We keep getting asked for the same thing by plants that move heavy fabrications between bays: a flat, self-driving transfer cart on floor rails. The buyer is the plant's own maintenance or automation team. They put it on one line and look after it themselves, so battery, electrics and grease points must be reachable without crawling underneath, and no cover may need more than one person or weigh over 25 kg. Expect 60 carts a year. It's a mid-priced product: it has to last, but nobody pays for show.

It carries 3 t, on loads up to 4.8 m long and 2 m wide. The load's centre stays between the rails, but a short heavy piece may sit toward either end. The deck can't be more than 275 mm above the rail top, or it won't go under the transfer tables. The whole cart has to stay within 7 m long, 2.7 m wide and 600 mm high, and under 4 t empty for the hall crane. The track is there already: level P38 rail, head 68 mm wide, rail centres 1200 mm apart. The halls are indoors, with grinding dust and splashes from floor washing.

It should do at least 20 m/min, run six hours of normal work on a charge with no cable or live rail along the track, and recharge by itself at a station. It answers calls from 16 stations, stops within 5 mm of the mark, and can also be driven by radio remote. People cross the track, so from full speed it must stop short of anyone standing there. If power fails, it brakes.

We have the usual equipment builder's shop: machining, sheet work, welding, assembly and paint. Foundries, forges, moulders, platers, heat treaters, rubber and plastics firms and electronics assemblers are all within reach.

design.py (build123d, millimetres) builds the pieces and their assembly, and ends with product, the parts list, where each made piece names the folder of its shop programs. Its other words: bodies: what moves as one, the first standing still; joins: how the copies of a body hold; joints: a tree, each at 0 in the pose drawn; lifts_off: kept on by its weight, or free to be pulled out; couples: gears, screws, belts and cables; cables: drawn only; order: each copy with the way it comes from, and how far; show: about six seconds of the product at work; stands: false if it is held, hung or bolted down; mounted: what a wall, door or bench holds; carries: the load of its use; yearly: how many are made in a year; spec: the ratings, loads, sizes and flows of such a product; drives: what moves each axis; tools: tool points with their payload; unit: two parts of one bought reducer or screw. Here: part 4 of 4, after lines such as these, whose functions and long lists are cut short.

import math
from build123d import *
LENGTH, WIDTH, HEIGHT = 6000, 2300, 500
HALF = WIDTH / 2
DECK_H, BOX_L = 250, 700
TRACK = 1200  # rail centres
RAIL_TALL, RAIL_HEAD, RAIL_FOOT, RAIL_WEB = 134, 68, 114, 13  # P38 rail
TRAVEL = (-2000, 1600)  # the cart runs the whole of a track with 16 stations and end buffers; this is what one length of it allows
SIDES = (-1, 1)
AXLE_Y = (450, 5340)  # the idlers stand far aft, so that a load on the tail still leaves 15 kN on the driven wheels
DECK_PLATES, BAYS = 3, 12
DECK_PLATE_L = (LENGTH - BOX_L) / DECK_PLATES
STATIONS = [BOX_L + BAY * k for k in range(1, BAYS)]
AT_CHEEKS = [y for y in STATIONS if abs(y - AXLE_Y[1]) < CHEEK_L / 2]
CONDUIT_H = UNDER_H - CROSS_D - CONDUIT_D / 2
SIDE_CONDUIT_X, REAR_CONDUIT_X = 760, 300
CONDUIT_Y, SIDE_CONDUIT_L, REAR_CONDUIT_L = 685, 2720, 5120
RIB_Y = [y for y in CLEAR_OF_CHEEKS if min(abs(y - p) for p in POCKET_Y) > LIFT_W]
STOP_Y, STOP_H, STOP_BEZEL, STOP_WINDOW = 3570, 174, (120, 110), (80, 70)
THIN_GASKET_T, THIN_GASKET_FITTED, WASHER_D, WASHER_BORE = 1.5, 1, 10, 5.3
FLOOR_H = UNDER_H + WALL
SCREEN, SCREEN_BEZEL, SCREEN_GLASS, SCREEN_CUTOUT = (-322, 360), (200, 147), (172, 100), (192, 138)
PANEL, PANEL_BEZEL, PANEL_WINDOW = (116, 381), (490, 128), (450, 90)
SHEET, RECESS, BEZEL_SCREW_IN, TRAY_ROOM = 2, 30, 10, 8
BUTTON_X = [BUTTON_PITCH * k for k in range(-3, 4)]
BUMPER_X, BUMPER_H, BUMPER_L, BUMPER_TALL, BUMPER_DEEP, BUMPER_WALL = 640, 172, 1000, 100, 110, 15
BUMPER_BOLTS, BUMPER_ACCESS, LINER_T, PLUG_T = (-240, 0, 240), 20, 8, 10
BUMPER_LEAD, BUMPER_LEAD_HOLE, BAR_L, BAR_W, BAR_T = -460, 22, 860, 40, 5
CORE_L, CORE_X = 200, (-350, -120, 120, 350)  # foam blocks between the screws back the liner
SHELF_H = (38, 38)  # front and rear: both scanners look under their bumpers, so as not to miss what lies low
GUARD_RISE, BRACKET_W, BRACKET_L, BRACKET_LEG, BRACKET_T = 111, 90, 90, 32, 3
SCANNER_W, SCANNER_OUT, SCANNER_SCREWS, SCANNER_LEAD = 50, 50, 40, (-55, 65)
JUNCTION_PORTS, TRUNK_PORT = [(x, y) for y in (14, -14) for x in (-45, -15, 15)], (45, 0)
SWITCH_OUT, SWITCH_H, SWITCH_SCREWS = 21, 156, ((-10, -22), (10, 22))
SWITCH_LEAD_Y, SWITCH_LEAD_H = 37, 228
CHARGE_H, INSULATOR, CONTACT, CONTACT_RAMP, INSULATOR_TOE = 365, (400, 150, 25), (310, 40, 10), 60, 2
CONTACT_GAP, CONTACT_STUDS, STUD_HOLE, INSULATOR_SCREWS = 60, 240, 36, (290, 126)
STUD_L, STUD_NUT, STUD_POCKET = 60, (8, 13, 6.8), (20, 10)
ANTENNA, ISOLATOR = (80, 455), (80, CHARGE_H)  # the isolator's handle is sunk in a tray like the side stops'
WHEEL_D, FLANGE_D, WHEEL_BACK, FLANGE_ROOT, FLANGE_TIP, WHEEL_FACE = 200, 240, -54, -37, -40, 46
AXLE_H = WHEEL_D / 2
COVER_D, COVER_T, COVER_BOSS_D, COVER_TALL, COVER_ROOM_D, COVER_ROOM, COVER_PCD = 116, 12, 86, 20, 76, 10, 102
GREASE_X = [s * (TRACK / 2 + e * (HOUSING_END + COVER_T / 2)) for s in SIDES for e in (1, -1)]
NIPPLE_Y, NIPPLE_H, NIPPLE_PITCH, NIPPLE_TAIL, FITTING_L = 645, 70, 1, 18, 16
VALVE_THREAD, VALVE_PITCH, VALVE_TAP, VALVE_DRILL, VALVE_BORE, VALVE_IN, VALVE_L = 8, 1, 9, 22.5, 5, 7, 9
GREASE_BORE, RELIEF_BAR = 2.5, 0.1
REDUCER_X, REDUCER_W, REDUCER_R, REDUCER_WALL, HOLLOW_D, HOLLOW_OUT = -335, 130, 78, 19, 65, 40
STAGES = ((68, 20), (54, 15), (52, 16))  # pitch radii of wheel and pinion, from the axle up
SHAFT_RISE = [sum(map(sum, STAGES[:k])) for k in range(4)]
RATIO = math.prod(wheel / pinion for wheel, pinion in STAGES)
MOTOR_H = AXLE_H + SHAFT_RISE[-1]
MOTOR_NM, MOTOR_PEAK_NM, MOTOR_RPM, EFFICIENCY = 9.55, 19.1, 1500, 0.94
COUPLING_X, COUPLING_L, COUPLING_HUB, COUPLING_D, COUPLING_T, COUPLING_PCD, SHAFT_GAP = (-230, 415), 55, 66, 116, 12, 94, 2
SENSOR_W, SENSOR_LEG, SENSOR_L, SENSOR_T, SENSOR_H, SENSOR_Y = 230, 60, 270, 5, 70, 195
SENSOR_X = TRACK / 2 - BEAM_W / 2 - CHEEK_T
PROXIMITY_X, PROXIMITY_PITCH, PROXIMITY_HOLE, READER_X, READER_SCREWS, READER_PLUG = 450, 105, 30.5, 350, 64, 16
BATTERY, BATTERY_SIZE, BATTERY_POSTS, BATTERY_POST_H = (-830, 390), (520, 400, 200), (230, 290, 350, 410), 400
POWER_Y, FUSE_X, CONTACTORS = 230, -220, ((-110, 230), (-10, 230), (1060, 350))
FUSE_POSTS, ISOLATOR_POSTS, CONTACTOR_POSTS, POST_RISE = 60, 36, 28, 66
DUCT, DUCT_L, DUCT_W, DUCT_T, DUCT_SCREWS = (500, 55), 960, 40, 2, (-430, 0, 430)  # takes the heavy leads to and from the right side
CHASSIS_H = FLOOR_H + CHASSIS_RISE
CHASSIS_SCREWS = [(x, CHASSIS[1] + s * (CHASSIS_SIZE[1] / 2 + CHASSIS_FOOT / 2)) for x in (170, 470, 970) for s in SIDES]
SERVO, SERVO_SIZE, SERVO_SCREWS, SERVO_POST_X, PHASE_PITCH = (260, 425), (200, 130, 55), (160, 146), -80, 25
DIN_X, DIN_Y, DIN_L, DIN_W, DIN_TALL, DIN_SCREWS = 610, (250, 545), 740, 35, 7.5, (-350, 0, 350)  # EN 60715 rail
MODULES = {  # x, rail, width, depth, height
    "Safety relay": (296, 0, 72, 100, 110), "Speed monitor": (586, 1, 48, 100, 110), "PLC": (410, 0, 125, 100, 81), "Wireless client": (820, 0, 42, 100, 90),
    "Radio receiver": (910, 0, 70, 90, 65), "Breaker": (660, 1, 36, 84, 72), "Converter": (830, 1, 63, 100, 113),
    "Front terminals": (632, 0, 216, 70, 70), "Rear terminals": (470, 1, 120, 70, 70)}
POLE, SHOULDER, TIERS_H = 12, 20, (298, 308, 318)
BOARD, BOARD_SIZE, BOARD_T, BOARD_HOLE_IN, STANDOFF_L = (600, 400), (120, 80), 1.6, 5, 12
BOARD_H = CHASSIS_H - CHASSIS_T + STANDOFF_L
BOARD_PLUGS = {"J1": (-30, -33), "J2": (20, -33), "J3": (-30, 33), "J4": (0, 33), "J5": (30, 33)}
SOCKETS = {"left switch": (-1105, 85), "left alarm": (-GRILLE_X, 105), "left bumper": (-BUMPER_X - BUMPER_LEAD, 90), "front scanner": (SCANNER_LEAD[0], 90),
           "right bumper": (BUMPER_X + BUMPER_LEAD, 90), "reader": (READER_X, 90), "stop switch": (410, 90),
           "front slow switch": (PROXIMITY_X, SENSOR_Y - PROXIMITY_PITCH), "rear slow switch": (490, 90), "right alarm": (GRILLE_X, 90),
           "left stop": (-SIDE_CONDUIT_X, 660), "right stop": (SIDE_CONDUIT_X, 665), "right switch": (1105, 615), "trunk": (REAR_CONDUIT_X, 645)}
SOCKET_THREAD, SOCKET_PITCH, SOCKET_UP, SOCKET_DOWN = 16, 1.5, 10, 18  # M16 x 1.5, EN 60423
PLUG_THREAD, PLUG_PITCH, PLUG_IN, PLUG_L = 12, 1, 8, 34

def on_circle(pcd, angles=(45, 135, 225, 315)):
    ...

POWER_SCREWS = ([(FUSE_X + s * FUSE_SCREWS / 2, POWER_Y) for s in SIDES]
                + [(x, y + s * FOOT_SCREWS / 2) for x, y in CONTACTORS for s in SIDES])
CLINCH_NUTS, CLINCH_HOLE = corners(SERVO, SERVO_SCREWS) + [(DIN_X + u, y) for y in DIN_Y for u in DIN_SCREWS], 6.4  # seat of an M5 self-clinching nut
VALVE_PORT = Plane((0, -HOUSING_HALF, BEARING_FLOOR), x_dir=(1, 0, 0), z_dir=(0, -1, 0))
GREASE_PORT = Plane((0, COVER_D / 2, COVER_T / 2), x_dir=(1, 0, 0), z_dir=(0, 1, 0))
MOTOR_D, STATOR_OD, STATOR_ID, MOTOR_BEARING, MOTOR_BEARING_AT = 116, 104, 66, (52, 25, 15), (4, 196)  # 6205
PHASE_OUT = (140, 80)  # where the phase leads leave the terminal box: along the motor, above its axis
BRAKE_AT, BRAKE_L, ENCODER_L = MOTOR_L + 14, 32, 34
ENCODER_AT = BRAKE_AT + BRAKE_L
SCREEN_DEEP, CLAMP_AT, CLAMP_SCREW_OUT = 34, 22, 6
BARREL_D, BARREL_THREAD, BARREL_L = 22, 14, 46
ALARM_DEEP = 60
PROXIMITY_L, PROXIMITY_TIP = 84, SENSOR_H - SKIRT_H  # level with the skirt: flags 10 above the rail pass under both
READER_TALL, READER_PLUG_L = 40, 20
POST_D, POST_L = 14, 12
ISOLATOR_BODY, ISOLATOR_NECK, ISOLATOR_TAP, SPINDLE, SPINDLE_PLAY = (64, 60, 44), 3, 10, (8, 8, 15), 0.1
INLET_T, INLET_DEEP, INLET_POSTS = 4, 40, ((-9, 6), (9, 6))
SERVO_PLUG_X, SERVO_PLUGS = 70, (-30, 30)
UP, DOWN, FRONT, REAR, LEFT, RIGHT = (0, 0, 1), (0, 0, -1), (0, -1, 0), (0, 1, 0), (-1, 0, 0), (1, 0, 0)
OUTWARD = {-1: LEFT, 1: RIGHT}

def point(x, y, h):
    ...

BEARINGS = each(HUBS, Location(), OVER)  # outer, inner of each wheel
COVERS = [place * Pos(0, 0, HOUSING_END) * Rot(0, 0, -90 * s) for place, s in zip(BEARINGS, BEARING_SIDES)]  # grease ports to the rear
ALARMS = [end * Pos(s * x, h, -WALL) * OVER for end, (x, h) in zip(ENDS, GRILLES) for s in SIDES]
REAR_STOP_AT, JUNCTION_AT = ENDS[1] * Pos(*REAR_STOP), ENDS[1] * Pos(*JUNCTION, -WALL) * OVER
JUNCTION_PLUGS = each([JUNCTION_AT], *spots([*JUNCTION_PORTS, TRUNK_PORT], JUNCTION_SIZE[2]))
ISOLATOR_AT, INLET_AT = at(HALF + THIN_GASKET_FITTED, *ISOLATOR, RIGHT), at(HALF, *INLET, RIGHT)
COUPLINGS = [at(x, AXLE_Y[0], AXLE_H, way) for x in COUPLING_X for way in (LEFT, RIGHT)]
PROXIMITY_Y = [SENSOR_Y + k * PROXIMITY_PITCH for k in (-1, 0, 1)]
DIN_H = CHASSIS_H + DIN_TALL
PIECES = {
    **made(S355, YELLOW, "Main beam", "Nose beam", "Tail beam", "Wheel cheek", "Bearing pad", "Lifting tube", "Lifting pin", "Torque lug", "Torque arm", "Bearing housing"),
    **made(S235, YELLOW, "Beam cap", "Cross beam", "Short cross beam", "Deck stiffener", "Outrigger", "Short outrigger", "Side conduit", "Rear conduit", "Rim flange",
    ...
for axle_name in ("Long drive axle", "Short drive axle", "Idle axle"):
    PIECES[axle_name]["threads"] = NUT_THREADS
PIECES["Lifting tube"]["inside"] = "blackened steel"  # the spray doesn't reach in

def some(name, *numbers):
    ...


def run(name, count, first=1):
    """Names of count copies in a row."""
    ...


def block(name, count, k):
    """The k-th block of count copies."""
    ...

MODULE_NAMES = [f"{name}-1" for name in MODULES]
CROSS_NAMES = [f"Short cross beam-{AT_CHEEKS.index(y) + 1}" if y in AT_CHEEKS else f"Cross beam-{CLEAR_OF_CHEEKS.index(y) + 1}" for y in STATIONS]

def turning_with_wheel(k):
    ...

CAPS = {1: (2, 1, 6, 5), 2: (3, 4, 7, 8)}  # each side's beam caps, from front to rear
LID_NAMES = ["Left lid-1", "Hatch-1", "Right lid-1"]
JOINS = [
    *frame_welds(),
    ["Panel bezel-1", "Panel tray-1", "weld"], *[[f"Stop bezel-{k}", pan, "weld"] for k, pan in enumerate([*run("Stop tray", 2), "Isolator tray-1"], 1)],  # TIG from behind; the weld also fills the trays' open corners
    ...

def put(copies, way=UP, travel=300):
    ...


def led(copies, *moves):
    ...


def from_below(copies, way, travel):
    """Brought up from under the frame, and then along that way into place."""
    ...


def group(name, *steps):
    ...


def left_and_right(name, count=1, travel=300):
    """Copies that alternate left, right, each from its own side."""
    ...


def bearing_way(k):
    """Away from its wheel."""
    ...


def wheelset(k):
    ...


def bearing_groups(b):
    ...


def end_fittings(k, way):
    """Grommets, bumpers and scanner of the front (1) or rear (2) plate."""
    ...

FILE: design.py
def coupling_bolts(name, sign):
    """Each screw or nut of the couplings, the way it leaves, and the side on which it clears the shaft."""
    for k, places in enumerate((COUPLINGS[1:3] if sign > 0 else COUPLINGS[::3]), 1):
        for copy, p in zip(block(name, 4, k), on_circle(COUPLING_PCD)):
            yield copy, OUTWARD[sign * (1 if k == 1 else -1)], math.copysign(15, (places * Pos(*p)).position.Y - AXLE_Y[0])


REDUCER_PARTS = some("Reducer case", 1) + [f"Reducer {name}-1" for name in ("output", "slow shaft", "fast shaft", "input")]
MOTOR_FIXED = ["Motor housing-1", "Motor stator-1", *run("Motor bearing", 2), "Brake armature-1", "Brake magnet-1", "Brake coil-1", *run("Brake spring", 6), "Encoder-1"]
MOTOR_TURNING = ["Motor rotor-1", "Brake hub-1", "Brake disc-1", "Encoder disc-1"]
SOCKET_NAMES, PLUG_NAMES = (run(name, len(SOCKETS) - 1) + [trunk] for name, trunk in (("Floor socket", "Trunk socket-1"), ("Lead plug", "Trunk plug-1")))
FRAME_STEPS = [
    {"put": ["@Main beam-1"]}, put(some("Wheel cheek", 1, 2, 5, 6)), put(["@Nose beam-1", "@Tail beam-1"]), put(CROSS_NAMES, RIGHT),
    put(["@Main beam-2", "@Nose beam-2", "@Tail beam-2"], RIGHT), put(some("Wheel cheek", 3, 4, 7, 8)), put(run("Bearing pad", 4), DOWN),
    put(run("Deck stiffener", 2 * len(STATIONS) - 2)),
    put(run("Lifting tube", 4)), put(run("Lifting pin", 4), UP, 150),
    put(run("Outrigger", 2 * len(RIB_Y)) + run("Short outrigger", 2 * len(AT_CHEEKS))), put("Back wall-1"),
    put(run("Side conduit", 2), FRONT, SIDE_CONDUIT_L + 50), put("Rear conduit-1", FRONT, REAR_CONDUIT_L + 50), put("Torque lug-1"), put("Sensor bracket-1", DOWN),
    *left_and_right("Front rim"), *left_and_right("Rear rim"), put(run("Rim flange", 2), DOWN), put("Rear plate-1", REAR),
    *[put(name) for name in run("Deck plate", DECK_PLATES)],
    put("Box floor-1"), put(run("Battery stop", 2)), put("Top frame-1"), put("Front plate-1", FRONT), put("Left box side-1", LEFT), put("Right box side-1", RIGHT),
    put("Switch angle-1", LEFT), put("Short switch angle-1", RIGHT),
]
CART_STEPS = [
    *FRAME_STEPS,
    *[put(f"@wheelset {k}", DOWN) for k in range(1, 5)],
    *[from_below(copies, bearing_way(b), 65) for b in range(1, 9) for copies in (block("Housing washer", 2, b + 8), block("Housing nut", 2, b))],
    put(run("Housing washer", 16), DOWN, 150), put(run("Housing screw", 16), DOWN, 150),
    led("Reducer key-1", (0, 0, 20), (0, -60, 0), (0, 0, -300)), led("@reducer", (242, 0, 0), (0, 0, -450)), put("Set screw-5", DOWN, 20),
    put("Torque washer-1", RIGHT, 30), put("Torque bolt-1", RIGHT, 90), put("Torque nut-1", LEFT, 30),
    led(some("Coupling key", 1, 4), (0, 0, 20), (0, -60, 0), (0, 0, -300)), from_below("Coupling half-1", RIGHT, 70), from_below("Coupling half-4", LEFT, 70), put(some("Set screw", 1, 4), DOWN, 20),
    put("@cross shaft", DOWN), *[led(name, [45 * v for v in way], (0, side, 0), (0, 0, -300)) for name, way, side in coupling_bolts("Coupling screw", 1)],
    *[led(name, [15 * v for v in way], (0, side, 0), (0, 0, -300)) for name, way, side in coupling_bolts("Coupling nut", -1)],
    led("Floor seal-1", (0, 0, 180), (300, 0, 0), (0, 0, 200)), put(some("Conduit bush", 1, 3, 5), FRONT, 20), put(some("Conduit bush", 2, 4, 6), REAR, 20),
    put(run("Stop washer", 4), UP, 10), led("Floor cover-1", (0, 0, 5), (60, 0, 0), (0, 0, 300)), put(run("Floor cover screw", 4), UP, 20),
    *[led(name, (0, 0, 30), (-math.copysign(60, x), math.copysign(60, BOX_L / 2 - y), 0), (0, 0, 300)) if abs(x) > HALF - 60 or y > BOX_L / 2 else put(name)
      for name, (x, y) in zip(SOCKET_NAMES, SOCKETS.values())],
    put(run("Grease nipple", 4), UP, 300), put(run("Grease nipple", 4, 5), REAR, 30),
    led("Cable duct-1", (0, 0, 20), (-285, 10, 0), (0, 0, 300)), put(run("Duct screw", len(DUCT_SCREWS)), UP, 50),
    put(run("Proximity switch", 3), DOWN, 100), led(run("Proximity nut", 3), (0, 0, 50), (-220, 0, 0), (0, 0, -300)), put(run("Proximity nut", 3, 4), DOWN, 50),
    put("Tag reader-1", DOWN, 40), put(run("Reader screw", 2), DOWN, 50), put(run("Alarm", 2), REAR, 30), put(run("Alarm screw", 4), REAR, 20),
    put([*run("Alarm", 2, 3), "Junction box-1"], FRONT, 30), put(run("Alarm screw", 4, 5) + run("Junction screw", 2), FRONT, 30),
    put("Stop button-4", REAR, 60), put("Panel nut-11", FRONT, 50),
    *end_fittings(1, FRONT), *end_fittings(2, REAR), put("Grommet-7", LEFT, 20), put("Grommet-8", RIGHT, 20),
    put(["Limit switch-1", "Switch lever-1"], FRONT, 50), put(block("Switch screw", 2, 1), FRONT, 40),
    put(["Limit switch-2", "Switch lever-2"], REAR, 50), put(block("Switch screw", 2, 2), REAR, 40),
    put("@side stop 1", LEFT, 100), put(block("Bezel screw", 4, 2), LEFT, 20), put("@side stop 2", RIGHT, 100), put(block("Bezel screw", 4, 3), RIGHT, 20),
    put("Insulator gasket-1", RIGHT, 20), put(block("Gasket washer", 4, 2), RIGHT, 10), put("Panel gasket-1", FRONT, 20), put(block("Gasket washer", 4, 1), FRONT, 10),
    put("@charging contacts", RIGHT, 50), put(run("Insulator screw", 4), RIGHT, 40), put("Antenna-1", RIGHT, 60), put("Panel nut-10", LEFT, 50),
    put("Isolator gasket-1", RIGHT, 20), put(block("Gasket washer", 4, 3), RIGHT, 10), put("@isolator", RIGHT, 120), put(block("Bezel screw", 4, 4), RIGHT, 20),
    put("Charging socket-1", RIGHT, 60), put(run("Socket screw", 4), RIGHT, 20),
    *[led(name, (0, 0, -20), *[(200 - x, 0, 0)] * (y < BOX_L / 2 and SENSOR_X - SENSOR_W < x < SENSOR_X), (0, 0, -300)) for name, (x, y) in zip(PLUG_NAMES, SOCKETS.values())][::-1],
    led(run("Lead plug", len(JUNCTION_PORTS), len(SOCKETS)) + ["Trunk plug-2"], (0, -20, 0), (0, 0, -300)),
    put(["Touch screen-1", "Screen glass-1"], FRONT, 60), put(some("Screen clamp", 1, 3), DOWN, 15), put(some("Screen clamp", 2, 4), UP, 15), put(run("Clamp screw", 4), REAR, 35),
    put("@panel", FRONT, 100), put(block("Bezel screw", 4, 1), FRONT, 20), put("Rating plate-1", FRONT, 20), put(run("Rating screw", 4), FRONT, 20),
    led("@electrical plate", (0, 0, 15), (-330, 0, 0), (0, 0, 300)), put(run("Plate screw", len(CHASSIS_SCREWS)), UP, 20),
    led(MOTOR_FIXED + MOTOR_TURNING, (100, 0, 0), (0, 0, 300)), led(run("Motor screw", 4), (400, 0, 0), (0, 0, 300)),
    put(["Fuse-1", *run("Contactor", 3)]), put(run("Foot screw", len(POWER_SCREWS)), UP, 20),
    put(run("Battery pad", 4, 9), UP, 50), put("Battery-1"), put(["@strap 1", "@strap 2"]), put(run("Strap screw", 4), UP, 20),
    led("Duct cover-1", (0, 0, 10), (-285, 60, 0), (0, 0, 300)), put("Lid gasket-1", UP, 50), put([f"@lid {k}" for k in (1, 2, 3)], UP, 50),
]
ORDER = [
    *[group(f"{beam}-{side}", {"put": [f"{beam}-{side}"]}, *[put(f"Beam cap-{CAPS[side][k]}", way, 20) for k, way in ends])
      for side in (1, 2) for beam, ends in (("Nose beam", [(0, REAR)]), ("Main beam", [(1, FRONT), (2, REAR)]), ("Tail beam", [(3, FRONT)]))],
    *[aside for b in range(1, 9) for aside in bearing_groups(b)], *[wheelset(k) for k in range(1, 5)],
    group("torque arm", {"put": ["Torque arm-1"]}, put("Torque bush-1", RIGHT, 40)),
    group("reducer", {"put": REDUCER_PARTS}, put("@torque arm", RIGHT, 60), put(run("Arm screw", 4), RIGHT, 40)),
    group("cross shaft", {"put": ["Cross shaft-1"]}, put(some("Coupling key", 2, 3), UP, 20), put("Coupling half-2", LEFT, 70), put("Coupling half-3", RIGHT, 70),
          put(some("Set screw", 2, 3), DOWN, 20)),
    *[group(f"bumper {k}", {"put": [f"Bumper-{k}"]}, put([f"Bumper liner-{k}", f"Bumper bar-{k}"], RIGHT, BUMPER_L + 20),
            put(block("Bumper core", len(CORE_X), k), RIGHT, BUMPER_L + 20), put(f"Bumper plug-{k}", inner, 20),
            put(block("Bumper sleeve", 3, k), back, 20)) for k, (inner, back) in enumerate(((RIGHT, REAR), (LEFT, REAR), (LEFT, FRONT), (RIGHT, FRONT)), 1)],
    group("panel", {"put": ["Panel bezel-1"]}, put("Panel tray-1", REAR, 20),
          put([*run("Lamp", 2), *run("Selector", 3), "Stop button-1", "Reset button-1"], FRONT, 90), put(run("Panel nut", 7), REAR, 50)),
    *[group(f"side stop {k}", {"put": [f"Stop bezel-{k}"]}, put(f"Stop tray-{k}", inward, 20), put(f"Stop button-{k + 1}", outward, 90), put(f"Panel nut-{k + 7}", inward, 50))
      for k, outward, inward in ((1, LEFT, RIGHT), (2, RIGHT, LEFT))],
    group("isolator", {"put": ["Stop bezel-3"]}, put("Isolator tray-1", LEFT, 20), put("Isolator-1", LEFT, 40), put("Locking collar-1", RIGHT, 50),
          put(run("Isolator screw", 4), RIGHT, 50), put("Isolator handle-1", RIGHT, 40), put("Isolator screw-5", RIGHT, 30)),
    *[group(f"charging plate {k}", {"put": [f"Charging plate-{k}"]}, put(block("Charging stud", 2, k), RIGHT, 70),
            *[put(block(name, 2, k), LEFT, 60) for name in ("Charging washer", "Charging nut")]) for k in (1, 2)],
    group("charging contacts", {"put": ["Insulator-1"]}, put(["@charging plate 1", "@charging plate 2"], RIGHT, 60),
          *[put(copies, LEFT, 40) for copies in (run("Wide washer", 4), run("Disc spring", 4), block("Charging nut", 4, 2), block("Charging nut", 4, 3))]),
    group("electrical plate", {"put": ["Electrical plate-1"]}, put(run("Stand-off", 4) + run("Clinch nut", len(CLINCH_NUTS)), DOWN, 20),
          put([*run("DIN rail", 2), "Servo drive-1", "Relay board-1"], UP, 50),
          put(run("DIN rail screw", 6) + run("Servo screw", 4) + run("Board screw", 4), UP, 20), put(MODULE_NAMES, UP, 50)),
    *[group(f"strap {k}", {"put": [f"Battery strap-{k}"]}, put(block("Battery pad", 4, k), RIGHT, 50)) for k in (1, 2)],
    *[group(f"lid {k}", {"put": [name]}, put(block("Lid rib", 2, k), DOWN, 30), *[put("Eye bolt-1", UP, 30), put("Eye nut-1", DOWN, 30)] * (name == "Hatch-1"))
      for k, name in enumerate(LID_NAMES, 1)],
    group("cart", *CART_STEPS),
    {"put": run("Rail", 2)}, put("@cart", UP, 300),
]


def copies_in(steps):
    return [name for step in steps for name in (copies_in(step["steps"]) if "group" in step else step["put"]) if not name.startswith("@")]


MOVING = {
    "drive axle": turning_with_wheel(1) + turning_with_wheel(2) + ["Cross shaft-1", "Reducer key-1", "Reducer output-1", *run("Coupling key", 4), *run("Coupling half", 4),
                                                                  *run("Set screw", 5), *run("Coupling screw", 8), *run("Coupling nut", 8)],
    "left idler": turning_with_wheel(3), "right idler": turning_with_wheel(4),
    "slow shaft": ["Reducer slow shaft-1"], "fast shaft": ["Reducer fast shaft-1"], "rotor": ["Reducer input-1", *MOTOR_TURNING],
}
BODIES = {"track": run("Rail", 2)}
BODIES["cart"] = [name for name in copies_in(ORDER) if not any(name in copies for copies in (*MOVING.values(), BODIES["track"]))]
BODIES.update(MOVING)

POWER_D, FEED_D, SIGNAL_D, TRUNK_D, GREASE_D, BEND = 9, 7, 5, 8, 4, 3.5  # 16 mm2; 2 x 1.5 mm2; multi-core; 17 cores; nylon tube; bend radius over diameter
POST_H, SERVO_H = FLOOR_H + POST_RISE, CHASSIS_H + POST_RISE


def cable(d, finish, *route):
    """A cable along straight runs (x, y, h), with a bend at each corner."""
    stops = [Vector(*point(*p)) for k, p in enumerate(route) if k == 0 or p != route[k - 1]]
    ways = [(b - a).normalized() for a, b in zip(stops, stops[1:])]
    through = [(stops[0], ways[0])]
    for corner, before, after in zip(stops[1:], ways, ways[1:]):
        if (reach := BEND * d * math.tan(math.radians(before.get_angle(after)) / 2)) > 0.1:
            through += [(corner - before * reach, before), (corner + after * reach, after)]
    through.append((stops[-1], ways[-1]))
    return {"d": d, "finish": f"{finish} rubber", "through": [["cart", list(p), list(way)] for p, way in through]}


def bridge(d, finish, start, end, h, *by):
    """From one upward terminal to another at height h, by way of points (x, y)."""
    return cable(d, finish, start, *[(*p[:2], h) for p in (start, *by, end)], end)


def pole(name, k, edge):
    """The k-th terminal from the left, on a module's front (-1) or rear (1) shoulder."""
    x, rail, width, depth, tall = MODULES[name]
    return x + POLE * (k - (width // POLE - 1) / 2), DIN_Y[rail] + edge * (depth - SHOULDER) / 2, DIN_H + tall - SHOULDER - 3


def plug(name, aside=0):
    return BOARD[0] + BOARD_PLUGS[name][0] + aside, BOARD[1] + BOARD_PLUGS[name][1], BOARD_H + BOARD_T


def field_cables(strip, edge, first_lane, routes):
    """Each route ends beside its lane; lanes run in three tiers to the strip's face."""
    _, rail, _, depth, _ = MODULES[strip]
    for k, route in enumerate(routes):
        x, y, h = route[-1]
        lane, tier, end = first_lane + edge * 7 * (k // 3), TIERS_H[k % 3], pole(strip, k, edge)[0]
        down = (x, lane, h) if h > tier else (x, y, tier)
        yield cable(SIGNAL_D, "black", *route, down, (x, lane, tier), (end, lane, tier), (end, DIN_Y[rail] + edge * depth / 2, tier))


def up_to(name, *route, h=None):
    """A route under the floor, on at height h to the plug under that socket."""
    h = h or route[-1][2]
    return [*route, (*route[-1][:2], h), (*SOCKETS[name], h), (*SOCKETS[name], FLOOR_H - SOCKET_DOWN - PLUG_L)]


def socket_lead(name):
    return [(*SOCKETS[name], FLOOR_H + SOCKET_UP)]


def switch_lead(name, s, y):
    x, drip = s * (HALF + SWITCH_OUT), SOCKETS[name][0]
    return up_to(name, (x, y, SWITCH_H + 42), (x, y, SWITCH_LEAD_H), (drip, y, SWITCH_LEAD_H), h=BUMPER_H)


def scanner_lead(k):
    """From the scanner's side, in a loop, to the plate's inside."""
    s, face = (1, 0) if k == 0 else (-1, LENGTH)
    x, y, h = s * SCANNER_LEAD[0], face - s * SCANNER_OUT, SHELF_H[k] + BRACKET_T + 14
    return [(-s * (SCANNER_W / 2 + 6), y, h), (x, y, h), (x, y, SHELF_H[k] + SCANNER_LEAD[1]), (x, face + s * SCANNER_OUT, SHELF_H[k] + SCANNER_LEAD[1])]


def button_lead(k):
    return [(PANEL[0] + BUTTON_X[k], RECESS + BARREL_L - THIN_GASKET_FITTED, PANEL[1])]


def side_stop_lead(name, s):
    x = s * SIDE_CONDUIT_X
    return up_to(name, (s * (HALF - RECESS - BARREL_L), STOP_Y, STOP_H), (x, STOP_Y, STOP_H), (x, STOP_Y, CONDUIT_H), (x, SOCKETS[name][1] - 45, CONDUIT_H), h=BUMPER_H)


def spot(place, x, y, z):
    """Where a point of a placed piece lies: x, y, h."""
    p = (place * Pos(x, y, z)).position
    return round(p.X, 3), round(p.Y, 3), round(p.Z - RAIL_TALL, 3)


def to_junction(port, route, ahead):
    """From a device on the rear plate to its plug, crossing over that far ahead of the plugs."""
    (x, _, h), end = route[-1], spot(JUNCTION_PLUGS[port], 0, 0, PLUG_L)
    return [*route, (x, end[1] - ahead, h), (end[0], end[1] - ahead, end[2]), end]


def grease_tube(x, y):
    rest = ([(x, NIPPLE_Y, AXLE_H), (x, NIPPLE_Y, FLOOR_H - NIPPLE_TAIL)] if y == AXLE_Y[0]
            else [(x, y + 130, AXLE_H), (x, y + 170, NIPPLE_H), (x, LENGTH - NIPPLE_TAIL, NIPPLE_H)])
    return cable(GREASE_D, "white", (x, y + COVER_D / 2 + FITTING_L, AXLE_H), *rest)


LINER_Y = BUMPER_DEEP - BUMPER_WALL - LINER_T
LEAD_X = BUMPER_X + BUMPER_LEAD
PROXIMITY_TOP = SENSOR_H - PROXIMITY_TIP + PROXIMITY_L
ALARM_ENDS = [spot(place, 0, 0, ALARM_DEEP) for place in ALARMS]
DEVICE_LEADS = [
    switch_lead("left switch", -1, SWITCH_LEAD_Y), switch_lead("right switch", 1, BOX_L - SWITCH_LEAD_Y), side_stop_lead("left stop", -1), side_stop_lead("right stop", 1),
    up_to("left alarm", ALARM_ENDS[0]), up_to("right alarm", ALARM_ENDS[1]), up_to("left bumper", (-LEAD_X, -LINER_Y, BUMPER_H)), up_to("right bumper", (LEAD_X, -LINER_Y, BUMPER_H)),
    up_to("reader", (READER_X, SENSOR_Y, SENSOR_H + READER_PLUG_L), h=160), up_to("stop switch", (PROXIMITY_X, PROXIMITY_Y[1], PROXIMITY_TOP), h=160),
    up_to("front slow switch", (PROXIMITY_X, PROXIMITY_Y[0], PROXIMITY_TOP)), up_to("rear slow switch", (PROXIMITY_X, PROXIMITY_Y[2], PROXIMITY_TOP), h=BUMPER_H),
    up_to("front scanner", *scanner_lead(0)),
    to_junction(0, [(-LEAD_X, LENGTH + LINER_Y, BUMPER_H)], 32), to_junction(1, [spot(REAR_STOP_AT, 0, 0, -BARREL_L)], 39), to_junction(2, [(LEAD_X, LENGTH + LINER_Y, BUMPER_H)], 25),
    to_junction(3, scanner_lead(1), 25), to_junction(4, [ALARM_ENDS[3]], 46), to_junction(5, [ALARM_ENDS[2]], 25),
]
TRUNK_END = spot(JUNCTION_PLUGS[-1], 0, 0, PLUG_L)
TRUNK = up_to("trunk", TRUNK_END, (TRUNK_END[0], TRUNK_END[1] - 40, TRUNK_END[2]), (REAR_CONDUIT_X, CONDUIT_Y + REAR_CONDUIT_L + 35, CONDUIT_H))
FRONT_ROUTES = [
    socket_lead("left switch"), socket_lead("left alarm"), [(SCREEN[0], SCREEN_DEEP + 10, SCREEN[1])], socket_lead("left bumper"), button_lead(0), socket_lead("front scanner"),
    *map(button_lead, range(1, 5)), socket_lead("right bumper"), button_lead(5), button_lead(6),
    *map(socket_lead, ("reader", "stop switch", "front slow switch", "rear slow switch", "right alarm")),
]
REAR_ROUTES = [socket_lead(name) for name in ("left stop", "trunk", "right stop", "right switch")]
BATTERY_PLUS, BATTERY_MINUS, BATTERY_CHARGE, BATTERY_DATA = [(BATTERY[0] + BATTERY_SIZE[0] / 2 + POST_L, y, BATTERY_POST_H) for y in BATTERY_POSTS]
FUSE_IN, FUSE_OUT, K1_IN, K1_OUT, K2_IN, K2_OUT, K3_OUT, K3_IN = [
    (x + s * posts / 2, y, POST_H) for (x, y), posts in [((FUSE_X, POWER_Y), FUSE_POSTS), *[(c, CONTACTOR_POSTS) for c in CONTACTORS]] for s in SIDES]
ISOLATOR_IN, ISOLATOR_OUT = [spot(ISOLATOR_AT, s * ISOLATOR_POSTS / 2, 0, -RECESS - SHEET - ISOLATOR_BODY[2] - POST_L) for s in SIDES]
INLET_PLUS, INLET_MINUS, INLET_PILOT = [spot(INLET_AT, *p, -INLET_DEEP - 6) for p in INLET_POSTS] + [spot(INLET_AT, 0, -10, -INLET_DEEP)]
COILS = [(x, y + 18, POST_H - 4) for x, y in CONTACTORS]
SERVO_PLUS, SERVO_MINUS, *SERVO_PHASES = [(SERVO[0] + SERVO_POST_X, SERVO[1] + k * PHASE_PITCH, SERVO_H) for k in range(-2, 3)]
SERVO_CONTROL, SERVO_SAFE, SERVO_LOGIC, SERVO_ENCODER = [(SERVO[0] + SERVO_PLUG_X, SERVO[1] + y + s * 10, SERVO_H) for y in SERVO_PLUGS for s in SIDES]
MONITOR_OUT, MONITOR_IN = (pole("Speed monitor", k, -1) for k in (0, 1))
MODE_SELECTOR = 3  # its place in the panel's row
STUD_X = HALF + THIN_GASKET_FITTED + INSULATOR[2] + CONTACT[2] - STUD_L
CHARGE_PLUS, CHARGE_MINUS, CHARGE_LINK = [(STUD_X, BOX_L / 2 + e * CONTACT_STUDS / 2, CHARGE_H + s * CONTACT_GAP / 2) for e, s in ((1, 1), (-1, -1), (1, -1))]
PHASE_H, ANTENNA_END = MOTOR_H + PHASE_OUT[1], (HALF - BARREL_L, *ANTENNA)
DUCT_LANES, DUCT_H, BRIDGE_H = [DUCT[1] + k * (POWER_D + 2) for k in (-1, 0, 1)], FLOOR_H + 10, POST_H + 45


def to_isolator(post, lane, x, end):
    """From a post on the floor, along the duct, and up at x to the isolator."""
    return cable(POWER_D, "red", post, (*post[:2], BRIDGE_H), (post[0], lane, BRIDGE_H), (post[0], lane, DUCT_H), (x, lane, DUCT_H), (x, *end[1:]), end)


def into(d, finish, start, end, *by):
    """From a level terminal, by way of points, down into an upward one."""
    last = by[-1] if by else start
    return cable(d, finish, start, *by, (*end[:2], last[2]), end)

# Rails: 51.2 V from the pack (150 A), through the 100 A fuse, the isolator and contactors 1 and 2 in series to the servo drive (36 A, 72 A peak), in 16 mm2.
#   24 V, 10 A from the converter (5 A drawn), behind the 10 A breaker, to both terminal strips and from there, fused at 2 A, to every control, sensor and lamp,
#   and to the drive's logic, so that the encoder counts on through a stop. The safety relay's fuse carries 0.5 A, with the coils of contactors 1 and 2.
#   The relay board has its own feed from the converter (J1.1, J1.2), in 1.5 mm2, and its own 4 A fuse: 2.1 A in travel, for the brake and four alarms.
#   The first selector switches the converter, and with it the whole cart, on and off. The isolator, worked from outside and padlocked to its collar when off, cuts every branch.
#   Charging, 58 V 50 A: plates, contactor 3 (shut only when docked), isolator, fuse, pack; back by the pack's charge post.
#   The charging socket joins behind contactor 3 and needs no 24 V: it fills a flat pack, or a cart that is switched off. Its pilot contact bars travel.
# Motor: three phases from the servo drive. Encoder: to the speed monitor, and through it to the drive's feedback plug. Brake: 24 V 1 A from relay 1 of the relay board (J3).
# Alarms, two at each end: relay 2 (J4), by the terminal strips. Charging contactor's coil: relay 3 (J5). The PLC works the three relays (J2).
# Stop circuit: four mushrooms, four bumper liners, the scanners' stop fields, two limit switches and the reset button reach the safety relay by the strips,
#   the radio's stop relays (stop button, or 0.5 s without signal), the mode selector and the speed monitor by their own leads, the contactors' mirror contacts by the coil leads.
#   It feeds the coils of contactors 1 and 2 and the drive's safe torque off, and closes the loop to relays 1 and 3 (J1.3, J1.4): a stop cuts the drive and the charge,
#   and sets the brake. A welded contactor bars the next start.
#   Mode: the second selector has two contacts to the safety relay and a third to the PLC. The radio's stop relays count in radio mode only. In automatic mode they are
#   bridged and the remote is ignored, so the cart answers calls and charges with it off. A change of mode stops the cart until it is reset.
#   Muting: the speed monitor reports creep (under 60 mm/s), forward and rearward. The safety relay picks the scanners' fields, and draws them in only while creep is reported.
#   After a scanner, bumper or limit switch has tripped, it allows only creep away from that end, and stops again at 2 mm toward it. The PLC can ask for a muting, not grant it.
# PLC inputs: touch screen, selectors, the scanners' slow and halt fields, limit switches, proximity switches, tag reader, charging pilot (terminal strips);
#   pack data, radio receiver and wireless client (own leads). The rear end's devices plug into the junction box, and one trunk leads to the box.
# Signal cables are multi-core and carry their own return. Lugs with their nuts and boots, ferrules, the plugs inside the box and ties aren't drawn
CABLES = [
    into(POWER_D, "red", BATTERY_PLUS, FUSE_IN),
    to_isolator(FUSE_OUT, DUCT_LANES[0], 1012, ISOLATOR_IN), to_isolator(K1_IN, DUCT_LANES[1], 1026, ISOLATOR_OUT), bridge(POWER_D, "red", K1_OUT, K2_IN, BRIDGE_H),
    bridge(POWER_D, "red", K2_OUT, SERVO_PLUS, 380, (SERVO_PLUS[0], POWER_Y)),
    into(POWER_D, "black", BATTERY_MINUS, SERVO_MINUS, (100, BATTERY_MINUS[1], BATTERY_POST_H), (100, SERVO_MINUS[1], BATTERY_POST_H)),
    *[into(POWER_D, "orange", (REDUCER_X + PHASE_OUT[0], post[1], PHASE_H), post) for post in SERVO_PHASES],
    into(POWER_D, "red", CHARGE_PLUS, K3_IN, (K3_IN[0], *CHARGE_PLUS[1:])),
    into(POWER_D, "red", ISOLATOR_OUT, K3_OUT, (1000, *ISOLATOR_OUT[1:]), (1000, 200, ISOLATOR_OUT[2])),
    cable(POWER_D, "black", CHARGE_MINUS, (1085, *CHARGE_MINUS[1:]), (1085, CHARGE_MINUS[1], DUCT_H), (1085, DUCT_LANES[2], DUCT_H), (-510, DUCT_LANES[2], DUCT_H),
          (-510, DUCT_LANES[2], 468), (-510, BATTERY_CHARGE[1], 468), (-510, *BATTERY_CHARGE[1:]), BATTERY_CHARGE),
    into(POWER_D, "red", INLET_PLUS, K3_OUT, (K3_OUT[0], *INLET_PLUS[1:])),
    cable(POWER_D, "black", INLET_MINUS, (1065, *INLET_MINUS[1:]), (1065, INLET_MINUS[1], CHARGE_LINK[2]), (1065, *CHARGE_LINK[1:]), CHARGE_LINK),
    into(4, "grey", INLET_PILOT, pole("Rear terminals", 9, 1), (pole("Rear terminals", 9, 1)[0], *INLET_PILOT[1:])),
    bridge(4, "red", K1_IN, pole("Breaker", 0, -1), 455, (K1_IN[0], 330), (pole("Breaker", 0, -1)[0], 330)),
    bridge(4, "black", SERVO_MINUS, pole("Breaker", 2, -1), 420, (SERVO_MINUS[0], 440), (pole("Breaker", 2, -1)[0], 440)),
    *[bridge(4, colour, pole("Breaker", k, 1), pole("Converter", 3 - k, 1), h) for k, colour, h in ((0, "red", 410), (2, "black", 400))],
    *[bridge(SIGNAL_D, "blue", *ends, h) for *ends, h in (
        (pole("Converter", 1, -1), pole("Front terminals", 17, 1), 410), (pole("Converter", 0, -1), pole("Rear terminals", 9, -1), 402),
        (pole("Rear terminals", 1, -1), SERVO_LOGIC, 372), (pole("Rear terminals", 6, 1), pole("Speed monitor", 0, 1), 390))],
    bridge(FEED_D, "blue", pole("Converter", 2, -1), plug("J1", -5), 438),
    *[bridge(SIGNAL_D, "grey", *ends, h) for *ends, h in (
        (pole("Front terminals", 0, 1), pole("PLC", 9, 1), 380), (pole("Front terminals", 1, 1), pole("PLC", 8, 1), 388),
        (pole("Front terminals", 0, -1), pole("Safety relay", 3, -1), 400), (pole("Rear terminals", 0, -1), pole("Safety relay", 2, 1), 408),
        (pole("Rear terminals", 2, -1), pole("PLC", 6, 1), 380), (pole("PLC", 0, -1), pole("Safety relay", 4, -1), 392),
        (pole("PLC", 8, -1), pole("Wireless client", 0, -1), 408), (pole("PLC", 7, -1), pole("Radio receiver", 0, -1), 416),
        (pole("PLC", 0, 1), SERVO_CONTROL, 380), (pole("Safety relay", 1, 1), SERVO_SAFE, 416), (pole("PLC", 7, 1), plug("J2"), 396),
        (plug("J4"), pole("Front terminals", 9, 1), 372), (plug("J4"), pole("Rear terminals", 7, -1), 364),
        (pole("Radio receiver", 1, -1), pole("Safety relay", 2, -1), 424), (pole("Speed monitor", 2, -1), pole("Safety relay", 3, 1), 462))],
    bridge(SIGNAL_D, "grey", pole("Safety relay", 5, 1), plug("J1", 5), 424, (plug("J1", 5)[0], 320)),
    into(SIGNAL_D, "grey", *button_lead(MODE_SELECTOR), pole("Safety relay", 1, -1), *[(PANEL[0] + BUTTON_X[MODE_SELECTOR], 95, h) for h in (PANEL[1], 432)]),
    *[bridge(4, "grey", pole("Safety relay", 0, edge), coil, h) for edge, coil, h in ((1, COILS[0], 432), (-1, COILS[1], 412))],
    bridge(4, "grey", plug("J5"), COILS[2], 428, (COILS[2][0], plug("J5")[1])), bridge(4, "grey", pole("Safety relay", 4, 1), COILS[2], 440),
    bridge(SIGNAL_D, "grey", (REDUCER_X + BRAKE_AT + BRAKE_L / 2, AXLE_Y[0], MOTOR_H + MOTOR_D / 2 + 10), plug("J3"), 448, (plug("J3")[0], AXLE_Y[0] + 40)),
    into(SIGNAL_D, "green", (REDUCER_X + ENCODER_AT + ENCODER_L + 10, AXLE_Y[0], MOTOR_H), MONITOR_IN,
         (20, AXLE_Y[0], MOTOR_H), (20, 545, MOTOR_H), (20, 545, 420), (MONITOR_IN[0], 545, 420)),
    bridge(SIGNAL_D, "green", MONITOR_OUT, SERVO_ENCODER, 432),
    into(SIGNAL_D, "grey", BATTERY_DATA, pole("PLC", 2, 1), (-525, *BATTERY_DATA[1:]), (-525, BATTERY_DATA[1], 470), (pole("PLC", 2, 1)[0], BATTERY_DATA[1], 470)),
    *[into(SIGNAL_D, "black", ANTENNA_END, end, (end[0], *ANTENNA)) for end in (pole("Wireless client", 1, 1), pole("Radio receiver", 2, 1))],
    *field_cables("Front terminals", -1, 165, FRONT_ROUTES),
    *field_cables("Rear terminals", 1, 608, REAR_ROUTES),
    *[cable(SIGNAL_D, "black", *route) for route in DEVICE_LEADS], cable(TRUNK_D, "black", *TRUNK),
    *[grease_tube(x, y) for y in AXLE_Y for x in GREASE_X],
]

# ================================================================ product
# How it stops. The driven wheels carry 15 kN when empty or with the load on the tail, and then grip 1.8 kN at a friction of 0.12, so a stronger brake would only skid
#   Ramps are 0.15 m/s2 (1.2 kN with rolling): 520 mm from full speed. Creep is 3 m/min.
#   Stations: a tag 1000 before each starts the ramp to creep; the flag slows the cart to 1 m/min at the outer switch, and stops it at the middle one.
#   Obstacles: the leading scanner's fields end 2000 (ramp to creep), 1000 (ramp to a halt) and 500 (stop circuit) beyond the bumpers, over the whole width.
#   A brake stop from full speed takes 230 mm with its delays, and 330 with the load on the tail: inside the stop field.
#   Should the drive run away there, the speed monitor trips at 60 mm/s and the torque is off by 80: a stop of 25 mm, within the bumpers' 68 of crush.
PAYLOAD_KG = 3000  # with its centre between the rails and ahead of the idlers
PULL = RATIO * EFFICIENCY / (WHEEL_D / 2000)  # newtons at the rail for each N m of the motor
SPEED = MOTOR_RPM / 60 / RATIO * math.pi * WHEEL_D  # mm a second: 23.7 m/min
ROLL = -math.degrees(2 / WHEEL_D)  # degrees about +x for each mm rearward: a wheel's top moves the way the cart does


def hinge(name, body, x, y, h):
    return {"name": name, "type": "hinge", "on": "cart", "moves": body, "at": point(x, y, h), "axis": [1, 0, 0]}


product = {
    "name": "RGV rail guided transfer cart, 3 t",
    "yearly": 60,
    "pieces": PIECES,
    "bodies": BODIES,
    "joins": JOINS,
    "joints": [
        {"name": "travel", "type": "slide", "on": "track", "moves": "cart", "at": point(0, sum(AXLE_Y) / 2, 0), "axis": [0, 1, 0], "range": list(TRAVEL), "lifts_off": True},
        hinge("drive axle", "drive axle", -TRACK / 2, AXLE_Y[0], AXLE_H),
        *[hinge(name, name, s * TRACK / 2, AXLE_Y[1], AXLE_H) for name, s in (("left idler", -1), ("right idler", 1))],
        *[hinge(name, name, REDUCER_X, AXLE_Y[0], AXLE_H + rise) for name, rise in zip(("slow shaft", "fast shaft", "rotor"), SHAFT_RISE[1:])],
    ],
    # The motor turns the reducer, the axle and the front wheels, which the cart's weight presses on the rails; the train is listed from the rail back
    "couples": [
        *[{"follows": name, "drive": "travel", "ratio": ROLL, "between": [f"Wheel-{wheel}", f"Rail-{rail}"], "friction": True}
          for name, wheel, rail in (("drive axle", 1, 1), ("left idler", 3, 1), ("right idler", 4, 2))],
        *[{"follows": follows, "drive": drive, "ratio": -wheel / pinion, "between": [REDUCER_PARTS[k + 2], REDUCER_PARTS[k + 1]], "unit": True}
          for k, (follows, drive, (wheel, pinion)) in enumerate(zip(("slow shaft", "fast shaft", "rotor"), ("drive axle", "slow shaft", "fast shaft"), STAGES))],
    ],
    "drives": [{"joint": "travel", "by": ["Motor stator-1", "Motor rotor-1"], "rated": round(MOTOR_NM * PULL), "peak": round(MOTOR_PEAK_NM * PULL), "speed": round(SPEED), "brake": True}],
    "tools": [{"on": "Deck plate-2", "at": point(0, BOX_L + 1.5 * DECK_PLATE_L, DECK_H), "payload_kg": PAYLOAD_KG}],
    "carries": [{"on": run("Deck plate", DECK_PLATES), "newtons": round(PAYLOAD_KG * 9.81)}],
    "cables": CABLES,
    "order": ORDER,
    "stands": False,
    "mounted": run("Rail", 2),  # rail clips, and the track's tags, flags, limit cams and charging post, belong to the site and are left out
    "show": [{"move": {"travel": -1000}, "seconds": 3}, {"light": True, "seconds": 0.5}, {"move": {"travel": 900}, "seconds": 5}],
    # 1700 W is the draw at rated torque; loaded and cruising it is about 450 W, so 6 hours take 2.7 of the pack's 7.7 kWh.
    "spec": {"grams": 4274000, "volts": 51.2, "watts": 1700, "run_hours": 6,
             "flows": [{"of": "grease", "bar": RELIEF_BAR, "in": point(*spot(cap * GREASE_PORT.location, 0, 0, FITTING_L - 2)),
                        "out": point(*spot(place * VALVE_PORT.location, 0, 0, VALVE_L - 2)), "bore": 2} for place, cap in zip(BEARINGS[:2], COVERS)]},  # the other wheels' are alike
}
